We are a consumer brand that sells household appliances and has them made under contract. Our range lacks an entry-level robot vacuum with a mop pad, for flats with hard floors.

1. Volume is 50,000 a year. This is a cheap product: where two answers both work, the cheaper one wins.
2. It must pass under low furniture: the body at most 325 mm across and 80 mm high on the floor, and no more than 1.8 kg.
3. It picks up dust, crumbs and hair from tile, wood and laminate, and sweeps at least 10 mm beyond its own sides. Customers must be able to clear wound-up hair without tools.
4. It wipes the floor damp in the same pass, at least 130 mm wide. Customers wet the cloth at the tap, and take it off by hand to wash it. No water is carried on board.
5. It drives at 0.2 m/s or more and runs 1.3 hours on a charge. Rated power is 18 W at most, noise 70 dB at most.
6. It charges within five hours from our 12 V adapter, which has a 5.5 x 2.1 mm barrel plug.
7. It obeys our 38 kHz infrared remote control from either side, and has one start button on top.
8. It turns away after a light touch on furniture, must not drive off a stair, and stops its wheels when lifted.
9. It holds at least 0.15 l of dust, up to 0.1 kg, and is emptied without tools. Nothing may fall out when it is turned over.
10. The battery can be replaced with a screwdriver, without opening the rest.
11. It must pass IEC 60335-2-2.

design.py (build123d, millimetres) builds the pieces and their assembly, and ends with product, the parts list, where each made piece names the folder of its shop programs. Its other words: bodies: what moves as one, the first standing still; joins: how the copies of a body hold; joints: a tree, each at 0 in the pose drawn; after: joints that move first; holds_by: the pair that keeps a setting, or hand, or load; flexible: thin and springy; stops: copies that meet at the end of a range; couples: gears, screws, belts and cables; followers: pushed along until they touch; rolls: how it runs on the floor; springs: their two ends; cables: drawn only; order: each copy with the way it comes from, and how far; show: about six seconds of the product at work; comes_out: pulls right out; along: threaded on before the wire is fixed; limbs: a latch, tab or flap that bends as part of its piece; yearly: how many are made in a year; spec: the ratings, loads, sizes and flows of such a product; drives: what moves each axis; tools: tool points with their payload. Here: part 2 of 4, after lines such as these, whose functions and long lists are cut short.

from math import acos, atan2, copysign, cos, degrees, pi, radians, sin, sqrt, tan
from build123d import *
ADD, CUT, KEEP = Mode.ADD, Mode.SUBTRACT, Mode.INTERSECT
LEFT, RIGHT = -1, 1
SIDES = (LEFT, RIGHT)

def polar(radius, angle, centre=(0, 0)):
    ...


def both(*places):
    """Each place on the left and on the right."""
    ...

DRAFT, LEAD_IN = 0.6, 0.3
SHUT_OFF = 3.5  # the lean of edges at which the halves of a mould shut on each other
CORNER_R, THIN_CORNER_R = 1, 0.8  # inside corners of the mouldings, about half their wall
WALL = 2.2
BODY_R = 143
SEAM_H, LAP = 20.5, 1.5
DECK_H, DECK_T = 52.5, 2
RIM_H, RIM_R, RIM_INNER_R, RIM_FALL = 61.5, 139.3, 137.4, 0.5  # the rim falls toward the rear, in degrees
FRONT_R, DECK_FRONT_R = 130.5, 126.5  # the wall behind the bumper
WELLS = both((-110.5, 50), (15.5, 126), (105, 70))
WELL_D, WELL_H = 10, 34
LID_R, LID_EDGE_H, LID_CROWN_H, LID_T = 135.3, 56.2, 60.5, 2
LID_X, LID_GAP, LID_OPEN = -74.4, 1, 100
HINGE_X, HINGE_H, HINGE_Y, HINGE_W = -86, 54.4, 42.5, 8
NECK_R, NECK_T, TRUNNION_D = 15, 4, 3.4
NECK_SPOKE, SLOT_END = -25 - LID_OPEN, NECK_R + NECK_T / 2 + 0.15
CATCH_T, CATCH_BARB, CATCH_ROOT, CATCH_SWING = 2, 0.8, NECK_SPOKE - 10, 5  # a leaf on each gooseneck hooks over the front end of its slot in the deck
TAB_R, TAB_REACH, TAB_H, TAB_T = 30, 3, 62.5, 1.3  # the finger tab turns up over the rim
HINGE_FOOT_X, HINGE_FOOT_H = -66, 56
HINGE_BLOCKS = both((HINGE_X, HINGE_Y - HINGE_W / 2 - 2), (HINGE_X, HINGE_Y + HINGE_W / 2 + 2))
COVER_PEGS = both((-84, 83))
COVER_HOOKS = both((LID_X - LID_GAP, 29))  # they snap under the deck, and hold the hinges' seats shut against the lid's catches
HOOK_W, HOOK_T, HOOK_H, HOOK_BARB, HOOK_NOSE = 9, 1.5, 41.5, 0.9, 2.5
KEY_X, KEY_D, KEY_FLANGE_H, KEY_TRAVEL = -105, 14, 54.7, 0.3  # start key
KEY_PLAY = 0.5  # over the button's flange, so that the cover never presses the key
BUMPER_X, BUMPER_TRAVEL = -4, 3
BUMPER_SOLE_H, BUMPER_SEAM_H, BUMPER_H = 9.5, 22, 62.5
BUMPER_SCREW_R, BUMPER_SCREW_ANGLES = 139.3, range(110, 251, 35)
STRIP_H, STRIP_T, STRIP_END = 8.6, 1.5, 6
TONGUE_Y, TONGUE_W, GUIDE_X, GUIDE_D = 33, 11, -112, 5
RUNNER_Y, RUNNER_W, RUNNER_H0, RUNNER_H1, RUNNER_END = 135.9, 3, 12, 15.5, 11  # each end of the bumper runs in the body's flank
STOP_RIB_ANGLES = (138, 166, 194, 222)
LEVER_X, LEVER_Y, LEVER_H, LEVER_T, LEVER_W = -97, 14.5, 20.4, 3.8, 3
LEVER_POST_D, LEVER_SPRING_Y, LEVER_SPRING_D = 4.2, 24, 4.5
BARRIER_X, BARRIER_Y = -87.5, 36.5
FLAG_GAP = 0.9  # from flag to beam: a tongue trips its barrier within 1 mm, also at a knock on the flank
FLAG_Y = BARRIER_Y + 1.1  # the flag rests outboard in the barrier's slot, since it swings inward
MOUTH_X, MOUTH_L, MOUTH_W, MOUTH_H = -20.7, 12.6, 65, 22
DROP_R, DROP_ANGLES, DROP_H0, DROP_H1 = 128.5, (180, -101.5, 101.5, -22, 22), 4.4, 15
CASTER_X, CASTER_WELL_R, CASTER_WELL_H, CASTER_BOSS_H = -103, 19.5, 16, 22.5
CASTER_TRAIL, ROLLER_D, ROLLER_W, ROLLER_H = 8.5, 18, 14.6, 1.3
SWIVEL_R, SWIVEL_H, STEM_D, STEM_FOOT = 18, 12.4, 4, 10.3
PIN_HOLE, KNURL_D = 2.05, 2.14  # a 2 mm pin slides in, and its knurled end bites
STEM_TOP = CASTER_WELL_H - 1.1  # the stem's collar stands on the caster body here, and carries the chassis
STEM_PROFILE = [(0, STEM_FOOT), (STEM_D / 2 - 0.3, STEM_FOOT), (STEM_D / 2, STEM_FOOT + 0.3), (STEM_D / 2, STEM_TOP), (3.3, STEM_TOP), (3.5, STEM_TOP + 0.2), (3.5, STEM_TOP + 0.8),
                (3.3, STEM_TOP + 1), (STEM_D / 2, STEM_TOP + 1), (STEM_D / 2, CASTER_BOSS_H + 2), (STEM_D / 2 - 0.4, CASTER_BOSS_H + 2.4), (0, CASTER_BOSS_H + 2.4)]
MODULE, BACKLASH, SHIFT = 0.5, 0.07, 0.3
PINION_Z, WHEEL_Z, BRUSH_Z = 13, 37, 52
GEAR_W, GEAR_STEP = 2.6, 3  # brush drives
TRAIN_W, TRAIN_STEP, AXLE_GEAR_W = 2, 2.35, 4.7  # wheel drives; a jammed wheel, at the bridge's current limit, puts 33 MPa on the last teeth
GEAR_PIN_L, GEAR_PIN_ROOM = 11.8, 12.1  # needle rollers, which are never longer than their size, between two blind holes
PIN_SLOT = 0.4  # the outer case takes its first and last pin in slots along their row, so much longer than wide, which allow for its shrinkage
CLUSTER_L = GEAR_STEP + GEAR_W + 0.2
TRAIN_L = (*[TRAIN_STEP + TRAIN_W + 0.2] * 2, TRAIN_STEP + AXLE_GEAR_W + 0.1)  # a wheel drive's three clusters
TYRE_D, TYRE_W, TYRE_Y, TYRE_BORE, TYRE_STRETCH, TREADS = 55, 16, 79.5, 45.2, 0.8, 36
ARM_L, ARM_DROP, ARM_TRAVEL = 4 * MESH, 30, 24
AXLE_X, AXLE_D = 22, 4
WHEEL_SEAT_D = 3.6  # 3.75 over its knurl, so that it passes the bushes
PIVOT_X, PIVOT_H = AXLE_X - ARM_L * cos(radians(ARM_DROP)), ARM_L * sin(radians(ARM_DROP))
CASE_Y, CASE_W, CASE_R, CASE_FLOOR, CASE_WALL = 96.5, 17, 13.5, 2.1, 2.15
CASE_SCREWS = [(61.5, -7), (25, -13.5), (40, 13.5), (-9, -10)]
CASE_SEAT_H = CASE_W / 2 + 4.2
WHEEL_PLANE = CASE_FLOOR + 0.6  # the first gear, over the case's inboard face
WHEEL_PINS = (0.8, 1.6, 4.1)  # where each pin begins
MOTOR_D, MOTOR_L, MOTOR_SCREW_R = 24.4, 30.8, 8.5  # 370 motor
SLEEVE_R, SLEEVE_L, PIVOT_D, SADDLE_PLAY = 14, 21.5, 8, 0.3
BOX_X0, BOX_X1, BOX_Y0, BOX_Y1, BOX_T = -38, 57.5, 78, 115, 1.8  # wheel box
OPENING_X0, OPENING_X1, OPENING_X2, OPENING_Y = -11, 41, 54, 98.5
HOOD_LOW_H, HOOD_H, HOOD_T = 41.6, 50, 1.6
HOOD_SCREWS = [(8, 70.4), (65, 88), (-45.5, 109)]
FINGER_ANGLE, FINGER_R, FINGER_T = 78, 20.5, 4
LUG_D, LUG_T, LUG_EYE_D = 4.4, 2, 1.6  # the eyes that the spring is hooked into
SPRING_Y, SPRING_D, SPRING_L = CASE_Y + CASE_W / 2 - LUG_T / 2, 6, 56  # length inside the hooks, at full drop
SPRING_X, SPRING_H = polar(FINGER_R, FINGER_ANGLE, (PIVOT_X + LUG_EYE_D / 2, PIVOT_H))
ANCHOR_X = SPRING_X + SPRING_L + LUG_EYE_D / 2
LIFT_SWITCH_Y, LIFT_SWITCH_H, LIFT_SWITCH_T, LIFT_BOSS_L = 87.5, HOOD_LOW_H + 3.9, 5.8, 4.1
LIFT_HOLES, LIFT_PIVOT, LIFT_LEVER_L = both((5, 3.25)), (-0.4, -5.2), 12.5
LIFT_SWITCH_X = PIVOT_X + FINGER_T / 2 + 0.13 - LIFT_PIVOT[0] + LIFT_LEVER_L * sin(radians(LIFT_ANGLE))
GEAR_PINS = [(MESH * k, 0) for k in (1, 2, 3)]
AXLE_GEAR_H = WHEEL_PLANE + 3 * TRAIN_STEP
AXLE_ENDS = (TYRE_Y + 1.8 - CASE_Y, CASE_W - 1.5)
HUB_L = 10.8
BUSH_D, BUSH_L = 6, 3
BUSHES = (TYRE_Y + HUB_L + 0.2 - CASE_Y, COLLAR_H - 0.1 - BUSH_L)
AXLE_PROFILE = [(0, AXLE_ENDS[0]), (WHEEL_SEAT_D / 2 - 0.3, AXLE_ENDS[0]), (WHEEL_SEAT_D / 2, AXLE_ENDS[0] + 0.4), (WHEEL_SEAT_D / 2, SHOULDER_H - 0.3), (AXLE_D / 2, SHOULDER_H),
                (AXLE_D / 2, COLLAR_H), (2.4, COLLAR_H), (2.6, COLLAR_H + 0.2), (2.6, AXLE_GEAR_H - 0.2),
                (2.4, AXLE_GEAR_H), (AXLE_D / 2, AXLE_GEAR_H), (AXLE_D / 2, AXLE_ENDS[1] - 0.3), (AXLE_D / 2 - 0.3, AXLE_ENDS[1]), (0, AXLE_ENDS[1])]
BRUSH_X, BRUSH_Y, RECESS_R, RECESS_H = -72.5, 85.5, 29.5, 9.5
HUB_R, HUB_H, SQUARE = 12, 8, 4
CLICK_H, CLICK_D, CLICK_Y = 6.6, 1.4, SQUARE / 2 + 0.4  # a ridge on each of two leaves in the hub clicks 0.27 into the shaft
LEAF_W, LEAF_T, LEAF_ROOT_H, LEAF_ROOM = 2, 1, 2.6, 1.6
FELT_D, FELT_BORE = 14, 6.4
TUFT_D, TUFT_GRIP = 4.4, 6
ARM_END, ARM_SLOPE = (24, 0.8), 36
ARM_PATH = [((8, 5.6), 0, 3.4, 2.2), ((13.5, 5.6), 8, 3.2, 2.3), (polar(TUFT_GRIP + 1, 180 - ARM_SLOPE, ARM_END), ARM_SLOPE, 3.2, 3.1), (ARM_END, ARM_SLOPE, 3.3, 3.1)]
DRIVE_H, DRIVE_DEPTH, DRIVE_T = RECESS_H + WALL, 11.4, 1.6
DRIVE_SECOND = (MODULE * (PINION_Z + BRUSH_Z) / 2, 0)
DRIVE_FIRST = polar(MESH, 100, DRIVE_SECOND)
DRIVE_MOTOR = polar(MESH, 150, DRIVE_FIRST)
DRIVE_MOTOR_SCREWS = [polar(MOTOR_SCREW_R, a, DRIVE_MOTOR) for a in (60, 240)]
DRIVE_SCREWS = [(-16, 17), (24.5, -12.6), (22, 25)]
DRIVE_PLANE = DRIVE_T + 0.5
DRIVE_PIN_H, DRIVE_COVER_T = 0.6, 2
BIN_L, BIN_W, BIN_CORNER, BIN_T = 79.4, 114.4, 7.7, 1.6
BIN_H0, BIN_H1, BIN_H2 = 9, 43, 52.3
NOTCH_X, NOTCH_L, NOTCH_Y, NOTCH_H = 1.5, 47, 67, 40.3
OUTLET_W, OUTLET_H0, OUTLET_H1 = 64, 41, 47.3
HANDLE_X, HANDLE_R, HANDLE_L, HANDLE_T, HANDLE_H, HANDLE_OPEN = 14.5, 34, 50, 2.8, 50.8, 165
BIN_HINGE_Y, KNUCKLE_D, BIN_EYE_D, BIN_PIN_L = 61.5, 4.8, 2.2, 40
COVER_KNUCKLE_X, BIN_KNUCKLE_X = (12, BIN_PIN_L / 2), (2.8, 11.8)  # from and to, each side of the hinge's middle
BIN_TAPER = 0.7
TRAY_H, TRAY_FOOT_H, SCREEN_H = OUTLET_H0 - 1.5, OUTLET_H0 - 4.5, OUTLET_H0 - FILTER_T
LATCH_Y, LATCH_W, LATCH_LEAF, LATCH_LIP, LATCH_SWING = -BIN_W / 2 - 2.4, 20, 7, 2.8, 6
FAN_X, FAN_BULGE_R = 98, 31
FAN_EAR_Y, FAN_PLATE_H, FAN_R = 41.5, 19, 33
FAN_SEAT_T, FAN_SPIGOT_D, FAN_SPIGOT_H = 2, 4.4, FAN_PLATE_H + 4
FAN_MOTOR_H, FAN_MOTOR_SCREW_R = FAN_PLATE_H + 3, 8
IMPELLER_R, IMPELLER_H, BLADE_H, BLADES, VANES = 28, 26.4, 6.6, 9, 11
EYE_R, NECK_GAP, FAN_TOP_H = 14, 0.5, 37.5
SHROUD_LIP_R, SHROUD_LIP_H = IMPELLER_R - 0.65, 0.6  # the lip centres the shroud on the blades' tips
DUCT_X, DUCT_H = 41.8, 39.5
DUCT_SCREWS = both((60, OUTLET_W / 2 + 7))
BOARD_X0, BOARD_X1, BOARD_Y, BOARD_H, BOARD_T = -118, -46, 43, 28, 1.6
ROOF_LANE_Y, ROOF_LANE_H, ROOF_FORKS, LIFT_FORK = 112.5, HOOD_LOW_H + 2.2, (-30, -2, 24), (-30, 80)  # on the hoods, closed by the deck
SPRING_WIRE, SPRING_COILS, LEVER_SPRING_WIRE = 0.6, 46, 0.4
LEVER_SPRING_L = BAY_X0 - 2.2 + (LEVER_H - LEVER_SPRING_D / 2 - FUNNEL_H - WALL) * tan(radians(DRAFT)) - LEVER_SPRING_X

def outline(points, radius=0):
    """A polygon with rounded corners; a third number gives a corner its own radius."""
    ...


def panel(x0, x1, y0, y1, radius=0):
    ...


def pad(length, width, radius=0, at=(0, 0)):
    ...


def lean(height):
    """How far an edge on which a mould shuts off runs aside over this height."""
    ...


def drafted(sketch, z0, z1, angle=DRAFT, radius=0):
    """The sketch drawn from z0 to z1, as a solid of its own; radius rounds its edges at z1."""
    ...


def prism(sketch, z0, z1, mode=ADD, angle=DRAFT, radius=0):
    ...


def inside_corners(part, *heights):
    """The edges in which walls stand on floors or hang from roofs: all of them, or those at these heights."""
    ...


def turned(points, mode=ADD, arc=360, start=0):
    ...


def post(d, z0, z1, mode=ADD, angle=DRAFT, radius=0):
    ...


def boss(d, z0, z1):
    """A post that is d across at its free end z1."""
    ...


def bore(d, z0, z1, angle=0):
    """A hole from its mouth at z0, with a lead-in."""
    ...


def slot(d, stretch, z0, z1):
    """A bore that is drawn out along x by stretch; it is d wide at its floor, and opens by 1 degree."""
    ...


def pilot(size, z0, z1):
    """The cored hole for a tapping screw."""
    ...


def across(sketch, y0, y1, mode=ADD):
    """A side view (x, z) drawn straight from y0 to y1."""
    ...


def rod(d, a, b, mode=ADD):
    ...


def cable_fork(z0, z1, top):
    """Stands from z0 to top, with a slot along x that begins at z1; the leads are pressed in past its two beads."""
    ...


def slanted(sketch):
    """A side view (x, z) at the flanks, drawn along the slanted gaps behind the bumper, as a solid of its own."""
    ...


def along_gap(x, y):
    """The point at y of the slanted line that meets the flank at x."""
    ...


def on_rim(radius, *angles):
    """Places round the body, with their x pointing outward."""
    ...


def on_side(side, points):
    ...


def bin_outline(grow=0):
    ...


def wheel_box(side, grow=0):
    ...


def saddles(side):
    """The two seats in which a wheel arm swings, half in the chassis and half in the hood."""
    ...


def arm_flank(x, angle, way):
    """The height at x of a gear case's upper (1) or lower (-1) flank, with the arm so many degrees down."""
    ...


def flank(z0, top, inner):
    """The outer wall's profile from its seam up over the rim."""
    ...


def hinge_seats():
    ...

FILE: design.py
def dome(inset=0):
    """Lid and front cover together, as one solid; with an inset, the room under them."""
    r, edge, crown, foot = LID_R - inset, LID_EDGE_H - inset, LID_CROWN_H - inset, DECK_H - inset
    with BuildPart() as part:
        with BuildSketch(Plane.XZ) as sketch:
            with BuildLine():
                Polyline((0, crown), (0, foot), (r, foot), (r - 0.1, edge))
                TangentArc((0, crown), (r - 0.1, edge), tangent=(1, 0))
            make_face()
            if not inset:
                fillet(sketch.vertices().sort_by_distance((r, edge, 0))[0], 1.5)
        revolve(axis=Axis.Z)
    return part.part


def finger_tab(profile, inset=0):
    """A profile round the lid's edge, within the tab's round plan."""
    with BuildPart() as tab:
        turned(profile, arc=40, start=-20)
        with Locations((LID_R + TAB_REACH - TAB_R, 0)):
            post(2 * (TAB_R - inset + lean(TAB_H - TAB_T - DECK_H)), DECK_H, TAB_H + 1, KEEP, SHUT_OFF)
    return tab.part


def make_lid():
    foot, lip = LID_EDGE_H - 1.7, TAB_H - TAB_T
    with BuildPart() as lid:
        add(dome())
        add(finger_tab([(LID_R - 13, foot), (LID_R - 0.25, foot), (LID_R - 0.15, lip), (LID_R + 5, lip), (LID_R + 5, TAB_H), (LID_R - 1.5, TAB_H, 5), (LID_R - 13, foot + 1)]))
        add(dome(LID_T), mode=CUT)
        add(finger_tab([(LID_R - 13, DECK_H + 0.5), (LID_R - LID_T - 0.15, DECK_H + 0.5), (LID_R - LID_T - 0.3, TAB_H - 2.6), (LID_R - 13, foot - 1.2)], LID_T), mode=CUT)
        prism(panel(-160, LID_X, -160, 160), DECK_H, LID_CROWN_H, CUT, -DRAFT)
        with Locations(*both((HINGE_FOOT_X, HINGE_Y))):
            prism(pad(14, HINGE_W + 2), HINGE_FOOT_H + 2, HINGE_FOOT_H, angle=0)
            prism(pad(2.2, HINGE_W + 0.2), HINGE_FOOT_H, HINGE_FOOT_H + 1, CUT, 0)
    return lid.part


def make_hinge_arm():
    """Gooseneck about its trunnion. Its heel meets the underside of the deck when the lid is open, and its leaf catches when the lid is shut.

    The two barbs hold 0.4 N m, more than lid and bin weigh when the robot is turned over; 3 N on the tab draw them over their 45 degree flanks.
    """
    under, outer = DECK_H - DECK_T - HINGE_H, NECK_R + NECK_T / 2
    foot, top = HINGE_FOOT_X - HINGE_X, HINGE_FOOT_H - HINGE_H
    edge = Vector(-SLOT_END, DECK_H - HINGE_H)
    catch = degrees(atan2(edge.Y, edge.X))
    with BuildSketch() as profile:
        Circle(outer)
        Circle(outer - CATCH_T, mode=CUT)
        with BuildSketch():
            Circle(outer)
            Circle(outer - NECK_T, mode=CUT)
            add(outline([(0, 0), polar(40, NECK_SPOKE), (40, -40), (40, 0)]), mode=KEEP)
        with Locations(Pos(edge) * Rot(0, 0, catch)):
            add(outline([(-0.8, 0.8), (-0.8, -3.2), (CATCH_BARB, -CATCH_BARB)]))
        add(outline([(0, 0), polar(40, catch - 6.5), (-40, -40), (40, -40), (40, 0)]), mode=KEEP)
        with Locations(polar(NECK_R / 2 + 1, NECK_SPOKE)):
            SlotCenterToCenter(NECK_R - 2, NECK_T, rotation=NECK_SPOKE)
        with Locations(Rot(0, 0, -LID_OPEN)):
            add(outline([(NECK_R - 2, under - NECK_T), (NECK_R + 5, under - NECK_T / 2), (NECK_R + 5, under), (NECK_R - 2, under)], 0.5))  # the heel tapers, to clear the brush's plug
        Circle(TRUNNION_D / 2 + 0.1)
        add(panel(NECK_R - NECK_T / 2 - 0.1, foot + 6, -1.5, top))
        add(pad(2, 1.8, at=(foot, top)))
    with BuildPart() as arm:
        for way in SIDES:
            prism(profile.sketch, 0, way * HINGE_W / 2)
            post(TRUNNION_D, 0, way * (HINGE_W / 2 + 3.6), angle=0.3)
    return arm.part


def hook_flanks(x0, x1, foot):
    """A wedge as wide as a hook, from the deck down to foot."""
    return drafted(panel(x0, x1, -HOOK_W / 2, HOOK_W / 2), DECK_H, foot, SHUT_OFF)


def cover_hook():
    """Hangs from the front cover's rear wall, whose foot is at x = 0.."""
    back, tip = (DECK_H - HOOK_H) * tan(radians(DRAFT)), HOOK_H - HOOK_NOSE
    barb = [(back, HOOK_H), (back + HOOK_BARB, HOOK_H), (back + HOOK_BARB, HOOK_H - 0.6), (back - 0.2, tip)]
    with BuildPart() as hook:
        across(outline([(0, DECK_H), *barb, (back + 0.05 - HOOK_T, tip), (-HOOK_T, DECK_H)]), -HOOK_W, HOOK_W)
        add(hook_flanks(-5, 5, tip), mode=KEEP)
    return hook.part


def make_front_cover():
    rear = LID_X - LID_GAP
    with BuildPart() as cover:
        add(dome())
        prism(panel(rear, 160, -160, 160), DECK_H, LID_CROWN_H + 1, CUT, -DRAFT)
        with BuildPart(mode=CUT):  # the chamfer along its rear edge
            crest = [(y, LID_CROWN_H - (LID_CROWN_H - LID_EDGE_H) * (rear**2 + y**2) / LID_R**2) for y in (-120, 0, 120)]
            loft([Plane.XZ.offset(-y) * outline([(rear + 1, z - 2.8), (rear + 1, z + 1), (rear - 2.8, z + 1)]) for y, z in crest])
        with BuildPart(mode=CUT):
            add(dome(LID_T))
            prism(panel(rear - LID_T, 160, -160, 160), DECK_H - 3, LID_CROWN_H, CUT, -DRAFT)
        with Locations(*HINGE_BLOCKS):
            prism(pad(7.5, 3), HINGE_H + 3, HINGE_H, angle=0)
        hinge_seats()
        with Locations(*WELLS[:2]):  # the two front screws hold the cover, and with it the shell and the hinges
            boss(6, 55.9, WELL_H + 2)
            pilot(2.9, WELL_H + 2, 54.6)
        with Locations(*COVER_PEGS):
            boss(3, 55.9, DECK_H - DECK_T)
        with Locations(*COVER_HOOKS):
            add(cover_hook())
        with Locations((KEY_X, 0)):
            post(KEY_D + 4, 56.6, KEY_FLANGE_H + KEY_PLAY, angle=0)
            bore(KEY_D + 0.5, KEY_FLANGE_H + KEY_PLAY, LID_CROWN_H)
    return cover.part


def make_start_button():
    """Clear, so that the lamp beside the key shines up its stem.."""
    foot, top = BOARD_H + BOARD_T + 5, KEY_FLANGE_H + KEY_PLAY + 2.6
    with BuildPart() as button:
        turned([(0, foot), (1.75, foot), (2, top - 1.8), (KEY_D / 2 - 1.6, top - 1.8), (KEY_D / 2 - 1.5, KEY_FLANGE_H - 1.2), (KEY_D / 2 + 1.6, KEY_FLANGE_H - 1.2),
                (KEY_D / 2 + 1.6, KEY_FLANGE_H), (KEY_D / 2, KEY_FLANGE_H), (KEY_D / 2 - 0.05, top, 0.6), (0, top)])
    return button.part


def bumper_end():
    """What lies behind the bumper's two ends."""
    return slanted(outline([(0, BUMPER_SEAM_H - 1), (-0.4, BUMPER_H - 8), (-1, BUMPER_H + 1), (220, BUMPER_H + 1), (220, BUMPER_SEAM_H - 1)]))


def rim_end():
    return slanted(outline([(lean(1), BUMPER_SEAM_H + 1), (-lean(BUMPER_SEAM_H - 14), 14), (-1.5, BUMPER_SOLE_H - 0.5), (220, BUMPER_SOLE_H - 0.5), (220, BUMPER_SEAM_H + 1)]))

def make_bumper():
    ledge = DECK_H - 0.5
    with BuildPart() as bumper:
        turned([*flank(BUMPER_SEAM_H, BUMPER_H, RIM_INNER_R + 0.1), (RIM_INNER_R, ledge, 1), (DECK_FRONT_R + 2.5, ledge), (DECK_FRONT_R + 2.5, ledge - 2),
                (BODY_R - WALL - 0.5, ledge - 2, 1.5), (BODY_R - WALL, BUMPER_SEAM_H)], arc=184, start=88)
        add(bumper_end(), mode=CUT)
        with BuildPart():  # ribs that end its travel on the shell's wall, and pass a knock straight to it
            with Locations(*on_rim(FRONT_R, *STOP_RIB_ANGLES)):
                prism(panel(-3, BODY_R - FRONT_R - 1.6, -0.6, 0.6), BUMPER_SEAM_H, ledge - 1, angle=-0.5)
            with Locations((-BUMPER_X - BUMPER_TRAVEL, 0)):
                turned([(0, SEAM_H), (FRONT_R, SEAM_H), (FRONT_R - 0.3, 46), (FRONT_R - 0.36, ledge), (0, ledge)], CUT)
        with Locations(*on_rim(BUMPER_SCREW_R, *BUMPER_SCREW_ANGLES)):
            prism(outline([(-2.2, -2.2, 2.1), (2.2, -2.2), (2.2, 2.2), (-2.2, 2.2, 2.1)]), BUMPER_SEAM_H, ledge - 1, angle=-DRAFT)
            pilot(2.2, BUMPER_SEAM_H, BUMPER_SEAM_H + 10)
    return bumper.part


def make_bumper_rim():
    sole, top, peg = BUMPER_SOLE_H, BUMPER_SOLE_H + 2, LEVER_X - LEVER_W / 2 - 2 - BUMPER_X
    slack = BUMPER_TRAVEL + 1  # the slots never take a knock
    with BuildSketch() as bays:  # round the drop sensors
        with Locations(*on_rim(132, *DROP_ANGLES)):
            add(outline([(-4, -22), (5.5, -15, 6), (5.5, 15, 6), (-4, 22)]))
        with Locations(*on_rim(BUMPER_SCREW_R, *BUMPER_SCREW_ANGLES)):
            Circle(3.4, mode=CUT)
    with BuildPart() as rim:
        turned([(133, sole), (138.5, sole), (BODY_R - 0.1, 13), (BODY_R, BUMPER_SEAM_H), (BODY_R - WALL, BUMPER_SEAM_H), (BODY_R - WALL - 0.1, 14.1, 2 * CORNER_R), (137.7, top, 2 * CORNER_R), (133, top)], arc=184, start=88)
        prism(bays.sketch, sole - 1, top + 1, CUT, 0)
        with BuildPart():  # webs across its ends, which carry the runners
            for side in SIDES:
                ends = (side * (RUNNER_Y - RUNNER_W / 2 - 0.5), side * BODY_R)
                prism(outline([along_gap(x, y) for x, row in ((-3.2, ends), (1, ends[::-1])) for y in row]), sole + 1, RUNNER_H1)
            turned([(0, sole + 1), (138.1, sole + 1), (BODY_R - 1.2, 13.5), (BODY_R - 1.2, RUNNER_H1 + 1), (0, RUNNER_H1 + 1)], KEEP)
        add(rim_end(), mode=CUT)
        for side in SIDES:
            prism(panel(-5, RUNNER_END, side * RUNNER_Y - RUNNER_W / 2, side * RUNNER_Y + RUNNER_W / 2, 0.8), RUNNER_H1, RUNNER_H0)
        with Locations(*on_rim(BUMPER_SCREW_R, *BUMPER_SCREW_ANGLES)):
            boss(6.2, top - 0.5, BUMPER_SEAM_H)
            post(4.7, sole, BUMPER_SEAM_H - 2, CUT)
            post(2.4, sole, BUMPER_SEAM_H, CUT, 0)
        # Slotted tongues with ribbed edges, which guide the bumper, hold it against its springs and push the arms
        with Locations(*both((0, TONGUE_Y))):
            prism(panel(-131.5, peg + 2.5, -TONGUE_W / 2, TONGUE_W / 2, 1), sole, top, angle=0)
            for side in SIDES:
                prism(panel(-130, peg + 1, side * (TONGUE_W / 2 - 1.4), side * TONGUE_W / 2), top, top + 2.5)
            with Locations((GUIDE_X - BUMPER_X - slack / 2, 0)):
                prism(pad(GUIDE_D + slack, GUIDE_D + 0.3, GUIDE_D / 2), sole, top, CUT, 0)
            with Locations((peg, 0)):
                post(4 + 2 * (LEVER_H - LEVER_T / 2 - top) * tan(radians(DRAFT)), top, LEVER_H + LEVER_T / 2)
    return rim.part


def make_buffer_strip():
    z0, z1 = BUMPER_SEAM_H + 0.4, BUMPER_SEAM_H + 0.4 + STRIP_H
    with BuildPart() as strip:
        turned([(BODY_R - 0.01, z0), (BODY_R + STRIP_T, z0), (BODY_R + STRIP_T - 0.2, z1 - 0.4), (BODY_R + STRIP_T - 0.6, z1), (BODY_R - 0.17, z1)], arc=180, start=90)
        across(outline([(-STRIP_END, z0 - 1), (-STRIP_END - 0.15, z1 + 0.1, 3.5), (-20, z1 + 0.1), (-20, z1 + 2), (2, z1 + 2), (2, z0 - 1)]), -160, 160, CUT)
    return strip.part


def make_bumper_arm():
    """Turned over, it serves the other side.."""
    flag = FLAG_Y - LEVER_Y
    with BuildPart() as arm:
        with BuildSketch():
            Circle(3.7)
            add(panel(-LEVER_W / 2, LEVER_W / 2, 0, flag + 0.6))
            add(panel(0, BARRIER_X - LEVER_X - FLAG_GAP, flag - 0.6, flag + 0.6))
            Circle(LEVER_POST_D / 2 + 0.1, mode=CUT)
        extrude(amount=LEVER_T / 2, both=True)
        rod(3, (0, LEVER_SPRING_Y - LEVER_Y, 0), (LEVER_W / 2 + 2.5, LEVER_SPRING_Y - LEVER_Y, 0))
    return arm.part


# Gears


def teeth(count):
    """Involute teeth of 20 degrees, with round roots, one of them on +x. Pinions are shifted out and wheels in."""
    shift = SHIFT if count == PINION_Z else -SHIFT
    pitch, pressure = MODULE * count / 2, radians(20)
    base, tip, root = pitch * cos(pressure), pitch + MODULE * (0.9 + shift), pitch - MODULE * (1.25 - shift)

    def half(r):
        angle = acos(base / max(r, base))
        return degrees((pi / 2 + 2 * shift * tan(pressure) - BACKLASH / MODULE) / count + tan(pressure) - pressure - tan(angle) + angle)

    start, step = max(base, root + 0.3 * MODULE), 360 / count
    radii = (start, (start + tip) / 2, tip)
    with BuildSketch() as sketch:
        with BuildLine() as line:
            up, down = ([polar(r, way * half(r)) for r in radii] for way in (-1, 1))
            ThreePointArc(*up)
            ThreePointArc(*down)
            Line(up[2], down[2])
            ThreePointArc(down[0], polar(root, step / 2), polar(start, step - half(start)))
        make_face([edge.rotate(Axis.Z, k * step) for k in range(count) for edge in line.edges()])
    return sketch.sketch


def in_mesh(turn, count, at, other_count, other_at):
    """How far a gear is turned to mesh with one that is turned by turn."""
    line = degrees(atan2(other_at[1] - at[1], other_at[0] - at[0]))
    return line + 180 + 180 / other_count - (turn - line) * count / other_count


def cluster_gear(width, length):
    """A wheel so wide and a pinion in one, so long overall."""
    with BuildPart() as gear:
        extrude(teeth(WHEEL_Z), width)
        extrude(teeth(PINION_Z), length)
        bore(2.1, 0, length)
    return gear.part


def make_cluster_gear():
    return cluster_gear(GEAR_W, CLUSTER_L)


def make_wheel_cluster():
    return cluster_gear(TRAIN_W, TRAIN_L[0])


def make_final_cluster():
    return cluster_gear(TRAIN_W, TRAIN_L[2])


def make_motor_pinion():
    with BuildPart() as gear:
        extrude(teeth(PINION_Z), GEAR_W + 0.8)
        bore(1.94, 0, GEAR_W + 0.8)
    return gear.part


def make_axle_gear():
    with BuildPart() as gear:
        extrude(teeth(WHEEL_Z), AXLE_GEAR_W)
        turned([(4, AXLE_GEAR_W), (4.1, 2.2), (6.2, 2.2), (6.3, AXLE_GEAR_W)], CUT)
        bore(AXLE_D - 0.06, 0, AXLE_GEAR_W)
    return gear.part


def make_brush_gear():
    """Last gear of a brush drive, with the square shaft that the brush clicks onto."""
    foot = -(DRIVE_H + DRIVE_PLANE)
    with BuildPart() as gear:
        extrude(teeth(BRUSH_Z), GEAR_W)
        post(8.4, 0, -0.4, angle=0)
        post(6.05, 0, foot + HUB_H)
        prism(pad(SQUARE, SQUARE, 0.5), foot + HUB_H, foot + 2.9)  # ends short of the socket's floor, which leaves room for its gate
        chamfer(gear.faces().sort_by(Axis.Z)[0].edges(), 0.4)
        bore(2.7, GEAR_W, foot + HUB_H + 1.5, DRAFT)
        for way in SIDES:
            rod(CLICK_D, (-SQUARE, way * CLICK_Y, foot + CLICK_H), (SQUARE, way * CLICK_Y, foot + CLICK_H), CUT)
    return gear.part


# Wheel modules. A gear case has its x from pivot to axle and its z outboard.


def stadium(radius, side=LEFT, screws=0, mode=ADD):
    with BuildSketch() as sketch:
        with Locations((ARM_L / 2, 0)):
            SlotCenterToCenter(ARM_L, 2 * radius)
        if screws:
            with Locations(*on_side(-side, CASE_SCREWS)):
                Circle(screws, mode=mode)
    return sketch.sketch


def gear_room(side):
    """The plan inside a gear case, with round corners beside the screws."""
    with BuildSketch() as sketch:
        add(stadium(CASE_R - CASE_WALL, side, 2.9, CUT))
        fillet([v for v in sketch.vertices() if any(v.distance_to(place) < 3 for place in on_side(-side, CASE_SCREWS))], 1.5 * CORNER_R)
    return sketch.sketch


def finger_place(side):
    """The eye of the spring's finger, with x pointing away from the pivot."""
    return Rot(0, 0, -side * (FINGER_ANGLE + ARM_DROP)) * Pos(FINGER_R, 0)


def under_eye(side):
    """The room under the finger's eye, beside the nose that trips the lift switch."""
    return Rot(0, 0, -side * (90 + ARM_DROP)) * drafted(panel(CASE_R + 1.7, FINGER_R + 4.4, side * FINGER_T / 2, side * 10.4), 0, CASE_W / 2 - LUG_T, SHUT_OFF)


def inner_case(side):
    """The half that carries the motor, the axle's bushes and the spring's finger."""
    seam, root = CASE_W / 2, CASE_R - 1 - FINGER_R
    with BuildPart() as case:
        prism(stadium(CASE_R + 0.15, side, 3.35), 0, seam, angle=1)
        prism(stadium(CASE_R - 1.1, side, 3.5, CUT), seam, seam + 1, angle=2)
        with Locations((ARM_L, 0)):
            post(34, 0, 1.5, angle=0)
        with Locations(finger_place(side)):  # its stem stands ahead of the eye, clear of the spring
            prism(outline(on_side(-side, [(root, -1.5), (root + 3, -1.5), (-3.3, 0), (0, 0), (0, 3.5), (root, 3.5)])), 0, seam)
            post(LUG_D, seam - LUG_T, seam, angle=0)
            post(LUG_EYE_D, seam - LUG_T, seam, CUT, 0)
        add(under_eye(side), mode=CUT)
        with Locations(Rot(0, 0, -side * (90 + ARM_DROP))):  # trips the lift switch at full drop
            prism(panel(CASE_R - 0.5, FINGER_R + 1.5, -FINGER_T / 2, FINGER_T / 2, 0.8), 0, -12)
        post(2 * SLEEVE_R + 0.3, 0, -SLEEVE_L)
        prism(pad(2 * SLEEVE_R + 2.6, 2), 0, BOX_Y0 + 0.3 - CASE_Y)  # thrust ribs
        prism(gear_room(side), seam + 1, CASE_FLOOR, CUT, 1, CORNER_R)
        post(MOTOR_D + 0.1 + 2 * SLEEVE_L * tan(radians(DRAFT)), -SLEEVE_L, 0, CUT, radius=THIN_CORNER_R)
        for k, pin in enumerate(GEAR_PINS):
            with Locations(pin):
                boss(4.3, 1, WHEEL_PLANE + k * TRAIN_STEP - 0.1)
                bore(2, WHEEL_PLANE + k * TRAIN_STEP - 0.1, WHEEL_PINS[k])
        with Locations((ARM_L, 0)):
            boss(9, 1, BUSHES[1] + BUSH_L)
            boss(9, 0, BUSHES[0])
            fillet(inside_corners(case, 0, CASE_FLOOR).filter_by(lambda edge: edge.distance_to((ARM_L, 0)) < 6), CORNER_R)
            bore(BUSH_D - 0.05, BUSHES[0], BUSHES[0] + BUSH_L)
            bore(BUSH_D - 0.05, BUSHES[1] + BUSH_L, BUSHES[1])
            post(AXLE_D + 1, BUSHES[1], BUSHES[0], CUT, 1)
        bore(6.5, 0, CASE_FLOOR)
        with Locations(*both((0, MOTOR_SCREW_R))):
            post(2.7, 0, CASE_FLOOR, CUT, 0)
            post(5.3, CASE_FLOOR, CASE_FLOOR + CORNER_R, CUT, 0)  # flat seats for the heads
        with Locations(*on_side(-side, CASE_SCREWS)):
            pilot(2.2, seam, 1)
    return case.part


def outer_case(side):
    seam, roof = CASE_W / 2, CASE_W - CASE_FLOOR
    with BuildPart() as case:
        prism(stadium(CASE_R, side, 3.35), seam, CASE_W)
        post(12, CASE_W, BOX_Y1 - 0.25 - CASE_Y, angle=0)
        post(PIVOT_D, CASE_W, CASE_W + 4, angle=0)
        prism(gear_room(side), seam, roof, CUT, 1, CORNER_R)
        prism(stadium(CASE_R - 1, side, 3.3, CUT), seam, seam + 1.15, CUT, 2)
        post(4.6, roof, CASE_W + 2.4, CUT)
        for k, pin in enumerate(GEAR_PINS):
            mouth, floor = WHEEL_PLANE + k * TRAIN_STEP + TRAIN_L[k] + 0.1, WHEEL_PINS[k] + GEAR_PIN_ROOM
            with Locations(pin):
                if k == 1:  # the middle pin places the two halves; the others bear the teeth's force on the flanks of their slots
                    boss(4.3, roof + 1, mouth)
                    bore(PIN_HOLE, mouth, floor)
                else:
                    boss(4.3 + PIN_SLOT, roof + 1, mouth)
                    slot(PIN_HOLE, PIN_SLOT, mouth, floor)
        with Locations((ARM_L, 0)):
            boss(7.6, roof + 1, AXLE_GEAR_H + AXLE_GEAR_W + 0.15)
            bore(AXLE_D + 1.2, AXLE_GEAR_H + AXLE_GEAR_W + 0.15, AXLE_ENDS[1] + 0.3)
        with Locations(*on_side(-side, CASE_SCREWS)):
            post(4.55, CASE_W, CASE_SEAT_H, CUT, 1)
            post(2.6, CASE_SEAT_H, seam, CUT, 1)
    return case.part


def make_left_inner_case():
    return inner_case(LEFT)


def make_right_inner_case():
    return inner_case(RIGHT)


def make_left_outer_case():
    return outer_case(LEFT)


def make_right_outer_case():
    return outer_case(RIGHT)


def make_axle():
    """Knurled where the gear and the wheel are pressed on."""
    with BuildPart() as axle:
        turned(AXLE_PROFILE)
    return axle.part


def make_wheel():
    r, t = TYRE_BORE / 2, 1.8
    with BuildPart() as wheel:
        turned([(0, 0), (15.6, 0, 1), (15.9, TYRE_W - t, t / 2), (r - t, TYRE_W - t, t / 2), (r - t + 0.15, 0), (r + 0.17, 0), (r + 0.02, TYRE_W, 0.5), (14.2, TYRE_W, 0.8), (13.9, t, t / 2), (4.1, t, t / 2), (4, HUB_L), (0, HUB_L)])
        with PolarLocations(9, 6):
            prism(pad(10.6, 1.3), t - 0.5, HUB_L - 2)
        bore(WHEEL_SEAT_D - 0.06, HUB_L, t)
    return wheel.part


def make_tyre():
    """Two rows of tread blocks, half a pitch apart."""
    with BuildPart() as tyre:
        Cylinder(TYRE_D / 2, TYRE_W, align=(Align.CENTER, Align.CENTER, Align.MIN))
        chamfer(tyre.edges().filter_by(GeomType.CIRCLE), 0.4)
        for row in (0, 1):
            with BuildSketch(Plane.XY.offset(row * TYRE_W / 2)):
                with PolarLocations(TYRE_D / 2, TREADS, 180 / TREADS * row):
                    Rectangle(2, 1.7)
            extrude(amount=TYRE_W / 2, mode=CUT)
        post(TYRE_BORE - TYRE_STRETCH, 0, TYRE_W, CUT, 0)
    return tyre.part


def hook_window():
    """Through the hood's roof, under the eye of the spring's anchor."""
    return drafted(panel(-LUG_D / 2 - 0.4, 3, -LUG_D / 2 - 0.4, LUG_D / 2 + 0.4), HOOD_LOW_H - 2, SPRING_H - LUG_T / 2)


def hood(side):
    """Covers a wheel module, closes its two saddles, and holds its spring and lift switch.."""
    with BuildPart() as part:
        for grow, inset, mode in ((BOX_T, 0, ADD), (0, HOOD_T, CUT)):
            with BuildPart(mode=mode) as box:
                prism(wheel_box(side, grow), PIVOT_H, HOOD_H - inset)
                x, y = 4 + inset, OPENING_Y + 1 - inset
                prism(outline(on_side(side, [(-50, 70), (x, 70), (x, y), (70, y), (70, 125), (-50, 125)])), HOOD_LOW_H - inset, HOOD_H + 1, CUT, -DRAFT)
                roof = box.edges().filter_by(lambda edge: edge.center().Z > HOOD_LOW_H - inset - 0.1)
                fillet(roof if inset else inside_corners(box), THIN_CORNER_R)
        saddles(side)
        for x, y in on_side(side, HOOD_SCREWS):
            inward = (min(max(x, BOX_X0 - 1), BOX_X1 + 1), side * max(abs(y), BOX_Y0 - 1))
            with Locations((x, y)):
                post(7, PIVOT_H, PIVOT_H + 2, angle=0)
            prism(pad(abs(inward[0] - x) or 7, abs(inward[1] - y) or 7, at=((inward[0] + x) / 2, (inward[1] + y) / 2)), PIVOT_H, PIVOT_H + 2, angle=0)
            with Locations((x, y)):
                post(2.9, PIVOT_H, PIVOT_H + 2, CUT, 0)
        x = PIVOT_X + ARM_L * cos(radians(ARM_DROP - ARM_TRAVEL))  # upper stop
        prism(panel(x, x + 6, side * (CASE_Y + 7.7), side * (CASE_Y + 9.3)), arm_flank(x, ARM_DROP - ARM_TRAVEL, 1), HOOD_LOW_H - 1, angle=-DRAFT)
        slot = [(-12, -13), (2.7, -13), (2.7, -1), (8, -1), (8, CASE_W / 2 + 1), (-12, CASE_W / 2 + 1)]
        prism(outline([(PIVOT_X + x, side * (CASE_Y + y)) for x, y in slot], 0.8), HOOD_LOW_H - 2, HOOD_LOW_H, CUT, 0)
        with Locations((ANCHOR_X, side * SPRING_Y)):
            prism(panel(2.5, 5.5, -LUG_D / 2 - 0.3, LUG_D / 2 + 0.3), HOOD_LOW_H, SPRING_H + LUG_T / 2)
            prism(panel(0, 3.5, 0.1 - LUG_D / 2, LUG_D / 2 - 0.1), SPRING_H - LUG_T / 2, SPRING_H + LUG_T / 2, angle=0)
            post(LUG_D, SPRING_H - LUG_T / 2, SPRING_H + LUG_T / 2, angle=0)
            add(hook_window(), mode=CUT)
            post(LUG_EYE_D, HOOD_LOW_H, HOOD_H, CUT, 0)
        with Locations(*on_side(side, [LIFT_FORK, *[(x, ROOF_LANE_Y) for x in ROOF_FORKS]])):
            cable_fork(HOOD_LOW_H - 0.5, HOOD_LOW_H + 0.3, HOOD_H - 0.3)
        with Locations((LIFT_SWITCH_X, side * LIFT_SWITCH_Y)), Locations(*LIFT_HOLES):
            seat = LIFT_SWITCH_H - LIFT_SWITCH_T / 2
            post(4.4, seat, seat - LIFT_BOSS_L, angle=0)
            pilot(2, seat, seat - LIFT_BOSS_L)
    return part.part


def make_left_hood():
    return hood(LEFT)


def make_right_hood():
    return hood(RIGHT)


def spring_tube(outer, wire, length):
    """The room that a coil spring takes, hooks included, which is wound from wire."""
    with BuildPart() as spring:
        turned([(outer / 2 - wire, 0), (outer / 2, 0), (outer / 2, length), (outer / 2 - wire, length)])
    return spring.part


def make_wheel_spring():
    return spring_tube(SPRING_D, SPRING_WIRE, SPRING_L)


def make_bumper_spring():
    return spring_tube(LEVER_SPRING_D, LEVER_SPRING_WIRE, LEVER_SPRING_L)


# Side brushes and their drives


def drive_outline(grow):
    """Round the gears of a brush drive, so far outside the inner wall."""
    with BuildSketch() as sketch:
        for at, radius in (((0, 0), 13.9), (DRIVE_SECOND, 10.2), (DRIVE_FIRST, 10.2), (DRIVE_MOTOR, 11.4)):
            with Locations(at):
                Circle(radius + grow)
        add(outline([(0, 0), DRIVE_SECOND, DRIVE_FIRST, DRIVE_MOTOR]))
        fillet(sketch.vertices(), DRIVE_T + THIN_CORNER_R - grow)
    return sketch.sketch


def drive_ears():
    with BuildSketch() as sketch:
        add(drive_outline(DRIVE_T))
        for x, y in DRIVE_SCREWS:
            way = degrees(atan2(8 - y, 8 - x))
            with Locations(polar(6, way, (x, y))):
                SlotCenterToCenter(12, 6.6, rotation=way)
        with Locations(*DRIVE_SCREWS):
            Circle(1.45, mode=CUT)
    return sketch.sketch


def make_drive_case():
    with BuildPart() as case:
        prism(drive_outline(DRIVE_T), DRIVE_DEPTH - DRIVE_T, 0, radius=THIN_CORNER_R + DRIVE_T)
        prism(drive_ears(), DRIVE_DEPTH - DRIVE_T, DRIVE_DEPTH, angle=0)
        prism(drive_outline(0), DRIVE_DEPTH, DRIVE_T, CUT, radius=THIN_CORNER_R)
        post(9, 0, -WALL, angle=0)
        bore(6.2, DRIVE_T, -WALL)
        for k, pin in enumerate((DRIVE_SECOND, DRIVE_FIRST)):
            with Locations(pin):
                boss(4.3, 1, DRIVE_PLANE + k * GEAR_STEP - 0.3)
                bore(2, DRIVE_PLANE + k * GEAR_STEP - 0.3, DRIVE_PIN_H)
    return case.part


def make_drive_cover():
    """Carries the motor.."""
    top = DRIVE_DEPTH + DRIVE_COVER_T
    with BuildPart() as cover:
        prism(drive_ears(), DRIVE_DEPTH, top, angle=0)
        with BuildPart():  # locating lip
            prism(drive_outline(-0.1), DRIVE_DEPTH, DRIVE_DEPTH - 0.4, angle=0)
        post(4, DRIVE_DEPTH, DRIVE_PLANE + GEAR_W + 0.15)
        post(2.5, DRIVE_DEPTH - 5, DRIVE_PLANE - 1, angle=0.3)
        for k, pin in enumerate((DRIVE_SECOND, DRIVE_FIRST)):
            with Locations(pin):
                boss(4.3, DRIVE_DEPTH, DRIVE_PLANE + k * GEAR_STEP + CLUSTER_L - 0.1)
                bore(2.05, DRIVE_PLANE + k * GEAR_STEP + CLUSTER_L - 0.1, DRIVE_PIN_H + GEAR_PIN_ROOM)
        with Locations(DRIVE_MOTOR):
            bore(6.7, top, DRIVE_DEPTH - 1)
        with Locations(*DRIVE_MOTOR_SCREWS):
            post(2.2, DRIVE_DEPTH - 1, top, CUT, 0)
    return cover.part


def arm_plane(at, slope):
    return Plane((at[0], 0, at[1]), x_dir=(0, 1, 0), z_dir=(cos(radians(slope)), 0, -sin(radians(slope))))


def tuft_place(k):
    return Rot(0, 0, 120 * k) * Location(arm_plane(ARM_END, ARM_SLOPE))


def leaf_room(way, top=HUB_H):
    """Behind a leaf of the brush hub's socket."""
    near = SQUARE / 2 + LEAF_T
    return drafted(panel(0.03 - SQUARE / 2, SQUARE / 2 - 0.03, way * near, way * (near + LEAF_ROOM)), top, LEAF_ROOT_H, DRAFT * (HUB_H - LEAF_ROOT_H) / (top - LEAF_ROOT_H))


def make_brush_hub():
    with BuildPart() as arm:
        loft([arm_plane(at, slope) * outline([(w, 0), (w - 0.3, h), (0.3 - w, h), (-w, 0), (0.3 - w, -h), (w - 0.3, -h)]) for at, slope, w, h in ARM_PATH], ruled=True)
        across(outline([ARM_END, (ARM_END[0] - 0.2, HUB_H), (30, HUB_H), (30, ARM_END[1])]), -5, 5, CUT)
    with BuildPart() as hub:
        turned([(0, 0.9), (5.3, 0.9), (5.5, 0.5), (8.5, 1.4, 6), (HUB_R, 4.6), (HUB_R + 0.02, 5.6), (HUB_R - 0.1, HUB_H), (0, HUB_H)])
        with PolarLocations(0, 3):
            add(arm.part)
        with BuildPart(mode=CUT):  # cored, with a rib to each arm
            turned([(4.4, HUB_H), (4.5, 2.6), (7.6, 3), (10.1, 5.4), (10.2, HUB_H)])
            with PolarLocations(7.5, 3):
                prism(pad(8, 1.8), 2, HUB_H, CUT)
        prism(pad(SQUARE - 0.06, SQUARE - 0.06, 0.4), HUB_H, 2.3, CUT)
        for way in SIDES:  # two walls of the socket are slit free as leaves; the other two carry the torque
            add(leaf_room(way), mode=CUT)
            for side in SIDES:
                prism(panel(side * LEAF_W / 2, side * (SQUARE / 2 - 0.03), way, way * (SQUARE / 2 + LEAF_T + 0.5)), HUB_H, LEAF_ROOT_H, CUT)
            with BuildPart():
                rod(CLICK_D - 0.02, (0.1 - LEAF_W / 2, way * CLICK_Y, CLICK_H), (LEAF_W / 2 - 0.1, way * CLICK_Y, CLICK_H))
                prism(pad(SQUARE, 2 * CLICK_Y), LEAF_ROOT_H, HUB_H, KEEP, 0)
        with Locations(*[tuft_place(k) for k in range(3)]):
            post(TUFT_D, 0.5, -TUFT_GRIP, CUT, 0)
    return hub.part


def tuft():
    """Nylon bristles fused at their butt, which lies behind z = 0. They fan out and bend upward (+y) to the tip."""
    length, lift, strands = 57.2, 9.6, [(k - (n - 1) / 2, row) for row, n in ((-1, 3), (0, 4), (1, 3)) for k in range(n)]
    with BuildPart() as part:
        post(TUFT_D, -TUFT_GRIP, 0.6, angle=0)
        for across_k, row in strands:
            rings = []
            for t in (0, 0.5, 1):
                pitch, stagger = 1.05 + 0.85 * t, 1.2 * t * ((across_k + row) % 1.5 - 0.75)
                with BuildSketch(Plane((across_k * pitch, row * (0.92 + 0.72 * t) + lift * t**1.7, 0.3 + length * t + stagger))) as ring:
                    Circle(0.49 + 0.37 * t)
                rings.append(ring.sketch)
            loft(rings)
    return part.part


def make_felt_washer():
    """Keeps hair off the brush shaft.."""
    with BuildPart() as washer:
        post(FELT_D, 0, RECESS_H - HUB_H, angle=0)
        post(FELT_BORE, 0, RECESS_H - HUB_H, CUT, 0)
    return washer.part


# Caster


def make_caster_body():
    x, pocket_l, pocket_w, roof = -CASTER_TRAIL, ROLLER_D + 1.4, ROLLER_W + 0.8, SWIVEL_H - 1.6
    with BuildPart() as body:
        turned([(0, -0.6), (9, -0.1, 30), (SWIVEL_R - 0.1, 2.2, 1), (SWIVEL_R, SWIVEL_H), (0, SWIVEL_H)])
        with BuildPart():  # ramp behind the roller
            loft([Pos(0, 0, 1.4) * outline([(-1, -8.9), (14.8, -1), (14.8, 1), (-1, 8.9)]), Pos(0, 0, -4.6) * outline([(-0.5, -6), (2.6, -1), (2.6, 1), (-0.5, 6)])])
        for way in SIDES:  # cheeks of the roller's pin
            rod(5, (x, way * (pocket_w / 2 + 2), ROLLER_H), (x, way * (pocket_w / 2 + 5.5), ROLLER_H))
        with BuildPart(mode=CUT):
            turned([(0, 1.2), (9, 1.7), (SWIVEL_R - 1.8, 3.6, THIN_CORNER_R), (SWIVEL_R - 1.6, SWIVEL_H), (0, SWIVEL_H)])
            prism(pad(pocket_l + 3.4, pocket_w + 3.4, 3, (x, 0)), 0, SWIVEL_H, CUT)
            prism(pad(3.8, 40, at=(x, 0)), 0, ROLLER_H + 3, CUT, 0)
            post(7.8, 0, SWIVEL_H, CUT)
        boss(7.4, SWIVEL_H - 1, STEM_TOP)
        prism(pad(pocket_l + 4, pocket_w + 0.2, 1.5, (x - 2, 0)), -5, roof, CUT, radius=THIN_CORNER_R)
        post(6.6, roof + 0.5, STEM_FOOT - 1, angle=0)
        bore(STEM_D - 0.06, STEM_TOP, STEM_FOOT - 0.2)
        rod(PIN_HOLE, (x, -20, ROLLER_H), (x, 20, ROLLER_H), CUT)
    return body.part


def make_caster_roller():
    half, r = ROLLER_W / 2, ROLLER_D / 2
    side = [(r - 1.3, half), (r - 3, half), (r - 2.6, 0.9), (2.9, 0.9), (2.8, half), (1.18, half), (1.08, 0)]
    with BuildPart() as roller:
        with BuildSketch(Plane.XZ):
            with BuildLine():
                Polyline(*side, *on_side(LEFT, side[-2::-1]))
                ThreePointArc(side[0], (r, 0), (side[0][0], -half))
            make_face()
        revolve(axis=Axis.Z)
    return roller.part


def make_caster_stem():
    with BuildPart() as stem:
        turned(STEM_PROFILE)
        turned([(1.6, CASTER_BOSS_H + 0.1), (3, CASTER_BOSS_H + 0.1), (3, CASTER_BOSS_H + 0.75), (1.6, CASTER_BOSS_H + 0.75)], CUT)
    return stem.part


# Fan


def fan_ring(inner, outer):
    with BuildSketch() as sketch:
        Circle(outer)
        SlotCenterToCenter(2 * FAN_EAR_Y, 9, rotation=90)
        Circle(inner, mode=CUT)
        with Locations(*both((0, FAN_EAR_Y))):
            Circle(FAN_SPIGOT_D / 2 + 0.2, mode=CUT)
    return sketch.sketch


def make_fan_seat():
    with BuildPart() as seat:
        extrude(fan_ring(FAN_R - 0.5, FAN_R + 3.5), FAN_SEAT_T)
    return seat.part


def make_vane_plate():
    """Carries the motor; its vanes take the swirl out of the air and lead it down past the motor."""
    r, top = IMPELLER_R + 0.5, FAN_MOTOR_H + 2
    with BuildPart() as plate:
        prism(fan_ring(FAN_R - 0.8, FAN_R + 3), FAN_PLATE_H, FAN_PLATE_H + 2, angle=0)
        post(2 * r, FAN_PLATE_H, top)
        with BuildPart():
            with PolarLocations((r + FAN_R) / 2, VANES), Locations(Rot(0, 0, 50)):
                prism(pad(10, 1.3), FAN_PLATE_H, top)
            post(2 * FAN_R - 0.2, FAN_PLATE_H, top, KEEP)
        post(2 * r - 3.6, FAN_PLATE_H, FAN_MOTOR_H, CUT, 0)
        bore(8.1, FAN_MOTOR_H, top)
        with Locations(*both((0, FAN_MOTOR_SCREW_R))):
            post(2.2, FAN_MOTOR_H, top, CUT, 0)
    return plate.part

def make_impeller():
    """Backward-curved blades on a disc; it turns anticlockwise, seen from above."""
    with BuildSketch() as blade:
        with BuildLine():
            inner, middle, outer = (EYE_R - 3, 0), (EYE_R + 5.5, -31), (IMPELLER_R - 0.6, -52)
            front, back = ([polar(r, angle + way * degrees(0.95 / r)) for r, angle in (inner, middle, outer)] for way in SIDES)
            ThreePointArc(*front)
            ThreePointArc(*back)
            Line(front[0], back[0])
            Line(front[2], back[2])
        make_face()
    with BuildPart() as impeller:
        turned([(0, 0), (IMPELLER_R, 0), (IMPELLER_R, 1.3), (5.5, 1.3), (2.8, 3), (2.3, BLADE_H - 0.5), (0, BLADE_H - 0.5)])
        with PolarLocations(0, BLADES):
            prism(blade.sketch, 1, BLADE_H, angle=1)
        bore(1.94, 0, BLADE_H)
    return impeller.part


def make_impeller_shroud():
    with BuildPart() as shroud:
        lip = [(SHROUD_LIP_R, 0), (SHROUD_LIP_R, LEAD_IN - SHROUD_LIP_H), (SHROUD_LIP_R + LEAD_IN, -SHROUD_LIP_H), (IMPELLER_R + 0.6, -SHROUD_LIP_H)]
        turned([(EYE_R - 0.6, 0, 0.4), *lip, (IMPELLER_R + 0.6, 1.1), (EYE_R + 0.5, 1.1), (EYE_R + 0.5, 2.8), (EYE_R - 0.6, 2.8)])
    return shroud.part


def make_fan_cover():
    foot, roof = FAN_PLATE_H + 2, IMPELLER_H + BLADE_H + 1.8
    with BuildPart() as cover:
        prism(fan_ring(FAN_R + 1, FAN_R + 3), foot, foot + 2, angle=1)
        turned([(FAN_R, foot), (FAN_R + 1.7, foot), (FAN_R + 1.55, roof + 1.6, 3), (EYE_R + 7, roof + 1.6), (EYE_R + 6, FAN_TOP_H), (EYE_R + 0.5 + NECK_GAP, FAN_TOP_H), (EYE_R + 0.5 + NECK_GAP, roof), (FAN_R - 0.15, roof, 1.5)])
    return cover.part


def make_fan_gasket():
    with BuildPart() as gasket:
        turned([(EYE_R + 1.5, 0), (EYE_R + 5.5, 0), (EYE_R + 5.5, 3), (EYE_R + 1.5, 3)])
    return gasket.part


def duct_room(grow=0):
    """The passage from the bin's outlet to the fan's eye; it narrows only by its draft, so that its core draws out."""
    end_r, drop = EYE_R + 4.5 + grow, tan(radians(DRAFT)) * 78
    with BuildPart() as part:
        x0, half = DUCT_X - (0 if grow else 1), OUTLET_W / 2 + grow
        with BuildSketch(Plane.XY.offset(OUTLET_H0 - grow)):
            add(outline([(x0, -half), (FAN_X + end_r, 1.5 - half, end_r + 5), (FAN_X + end_r, half - 1.5, end_r + 5), (x0, half)]))
        extrude(amount=OUTLET_H1 - OUTLET_H0 + 2 * grow)
        if not grow:
            across(outline([(x0, OUTLET_H0), (x0 + 78, OUTLET_H0 + drop), (x0 + 78, OUTLET_H1 - drop), (x0, OUTLET_H1)]), -40, 40, KEEP)
            fillet(part.edges().filter_by(lambda edge: edge.center().X > x0 + 1 and abs((edge % 0.5).Z) < 0.5), THIN_CORNER_R)
    return part.part


def make_fan_duct():
    t = OUTLET_H0 - DUCT_H
    with BuildPart() as duct:
        add(duct_room(t))
        draft([f for f in duct.faces() if abs(f.normal_at().Z) < 0.5 and f.normal_at().X > -0.9], Plane.XY.offset(DUCT_H), DRAFT)
        prism(panel(DUCT_X, DUCT_X + 1.8, -OUTLET_W / 2 - 4, OUTLET_W / 2 + 4), OUTLET_H0 - 3, OUTLET_H1 + 3, angle=0)
        prism(pad(8, 2 * DUCT_SCREWS[1][1] + 8, 3.9, (DUCT_SCREWS[0][0], 0)), DUCT_H, OUTLET_H0 + 0.3, angle=0)
        with Locations((FAN_X, 0)):
            post(2 * EYE_R + 12, DUCT_H, OUTLET_H0, angle=0)
            prism(pad(1.2, 24), OUTLET_H1 + 1, DECK_H - DECK_T - 0.05, angle=0)  # bears on the deck, and keeps the fan's gasket squeezed
        add(duct_room(), mode=CUT)
        with Locations((FAN_X, 0)):
            post(2 * EYE_R, DUCT_H, OUTLET_H0 + 1.5, CUT, 0)
        with Locations(*DUCT_SCREWS):
            post(2.9, DUCT_H, OUTLET_H0 + 1, CUT, 0)
    return duct.part


def make_duct_gasket():
    with BuildPart() as gasket:
        with BuildSketch():
            add(pad(OUTLET_H1 - OUTLET_H0 + 6, OUTLET_W + 8, 1))
            add(pad(OUTLET_H1 - OUTLET_H0, OUTLET_W, 1), mode=CUT)
        extrude(amount=3)
    return gasket.part


# Dust bin


def knuckles(span, depth, hole):
    """Two eyes of the cover's hinge, on arms that are so deep at the wall: over the bin's rim, or under it if negative."""
    wall = BIN_W / 2 - 0.5 - BIN_HINGE_Y
    with BuildSketch() as eye:
        Circle(KNUCKLE_D / 2)
        add(outline([(0, 0), (0, copysign(KNUCKLE_D / 2 - 0.1, depth)), (wall, depth), (wall, 0)][:: 1 if depth > 0 else -1]))
        Circle(hole / 2, mode=CUT)
    for side in SIDES:
        extrude(Plane.YZ.offset(NOTCH_X + side * sum(span) / 2) * Pos(BIN_HINGE_Y, BIN_H1) * eye.sketch, (span[1] - span[0]) / 2, both=True)


def make_bin():
    floor = BIN_H0 + BIN_T
    with BuildPart() as part:
        prism(bin_outline(), BIN_H1, BIN_H0, angle=BIN_TAPER)
        fillet(part.faces().sort_by(Axis.Z)[0].edges(), 2)
        with BuildPart(mode=CUT) as room:
            prism(bin_outline(-BIN_T), BIN_H1, floor, angle=BIN_TAPER)
            fillet(room.faces().sort_by(Axis.Z)[0].edges(), 0.8)
        prism(bin_outline(0.45 - BIN_T), BIN_H1, BIN_H1 - 1.2, CUT, 25)  # lead-in for the tray's seal
        with Locations(*[(x, y) for x in (-BIN_L / 2 + 3.2, BIN_L / 2 - 3.2) for y in (-42, -14, 14, 42)]):  # ribs under the filter tray
            prism(pad(4.2, 0.95), TRAY_FOOT_H, floor - 0.5, angle=-0.5)
        prism(panel(30, 50, -OUTLET_W / 2, OUTLET_W / 2), OUTLET_H0, BIN_H1, CUT, 0)
        prism(pad(MOUTH_L + 1.7, MOUTH_W + 0.2, 3, (MOUTH_X - 0.75, 0)), BIN_H0, floor, CUT, 0)
        # Hinge on the right, ledge for the latch on the left
        knuckles(BIN_KNUCKLE_X, -2.5, BIN_EYE_D)
        prism(panel(NOTCH_X - LATCH_W / 2, NOTCH_X + LATCH_W / 2, LATCH_Y + 0.2, -BIN_W / 2 + 0.5), BIN_H1 - 1.1, BIN_H1, angle=0)
    return part.part


def handle_outline(grow=0):
    rear = HANDLE_X + HANDLE_T / 2 + grow
    with BuildSketch() as sketch:
        with Locations((rear - HANDLE_L - grow + HANDLE_R, 0)):
            Circle(HANDLE_R + grow)
        add(panel(rear - HANDLE_L - grow + HANDLE_R, rear + 40, -HANDLE_R - grow, HANDLE_R + grow))
        add(panel(rear, rear + 50, -50, 50), mode=CUT)
    return sketch.sketch
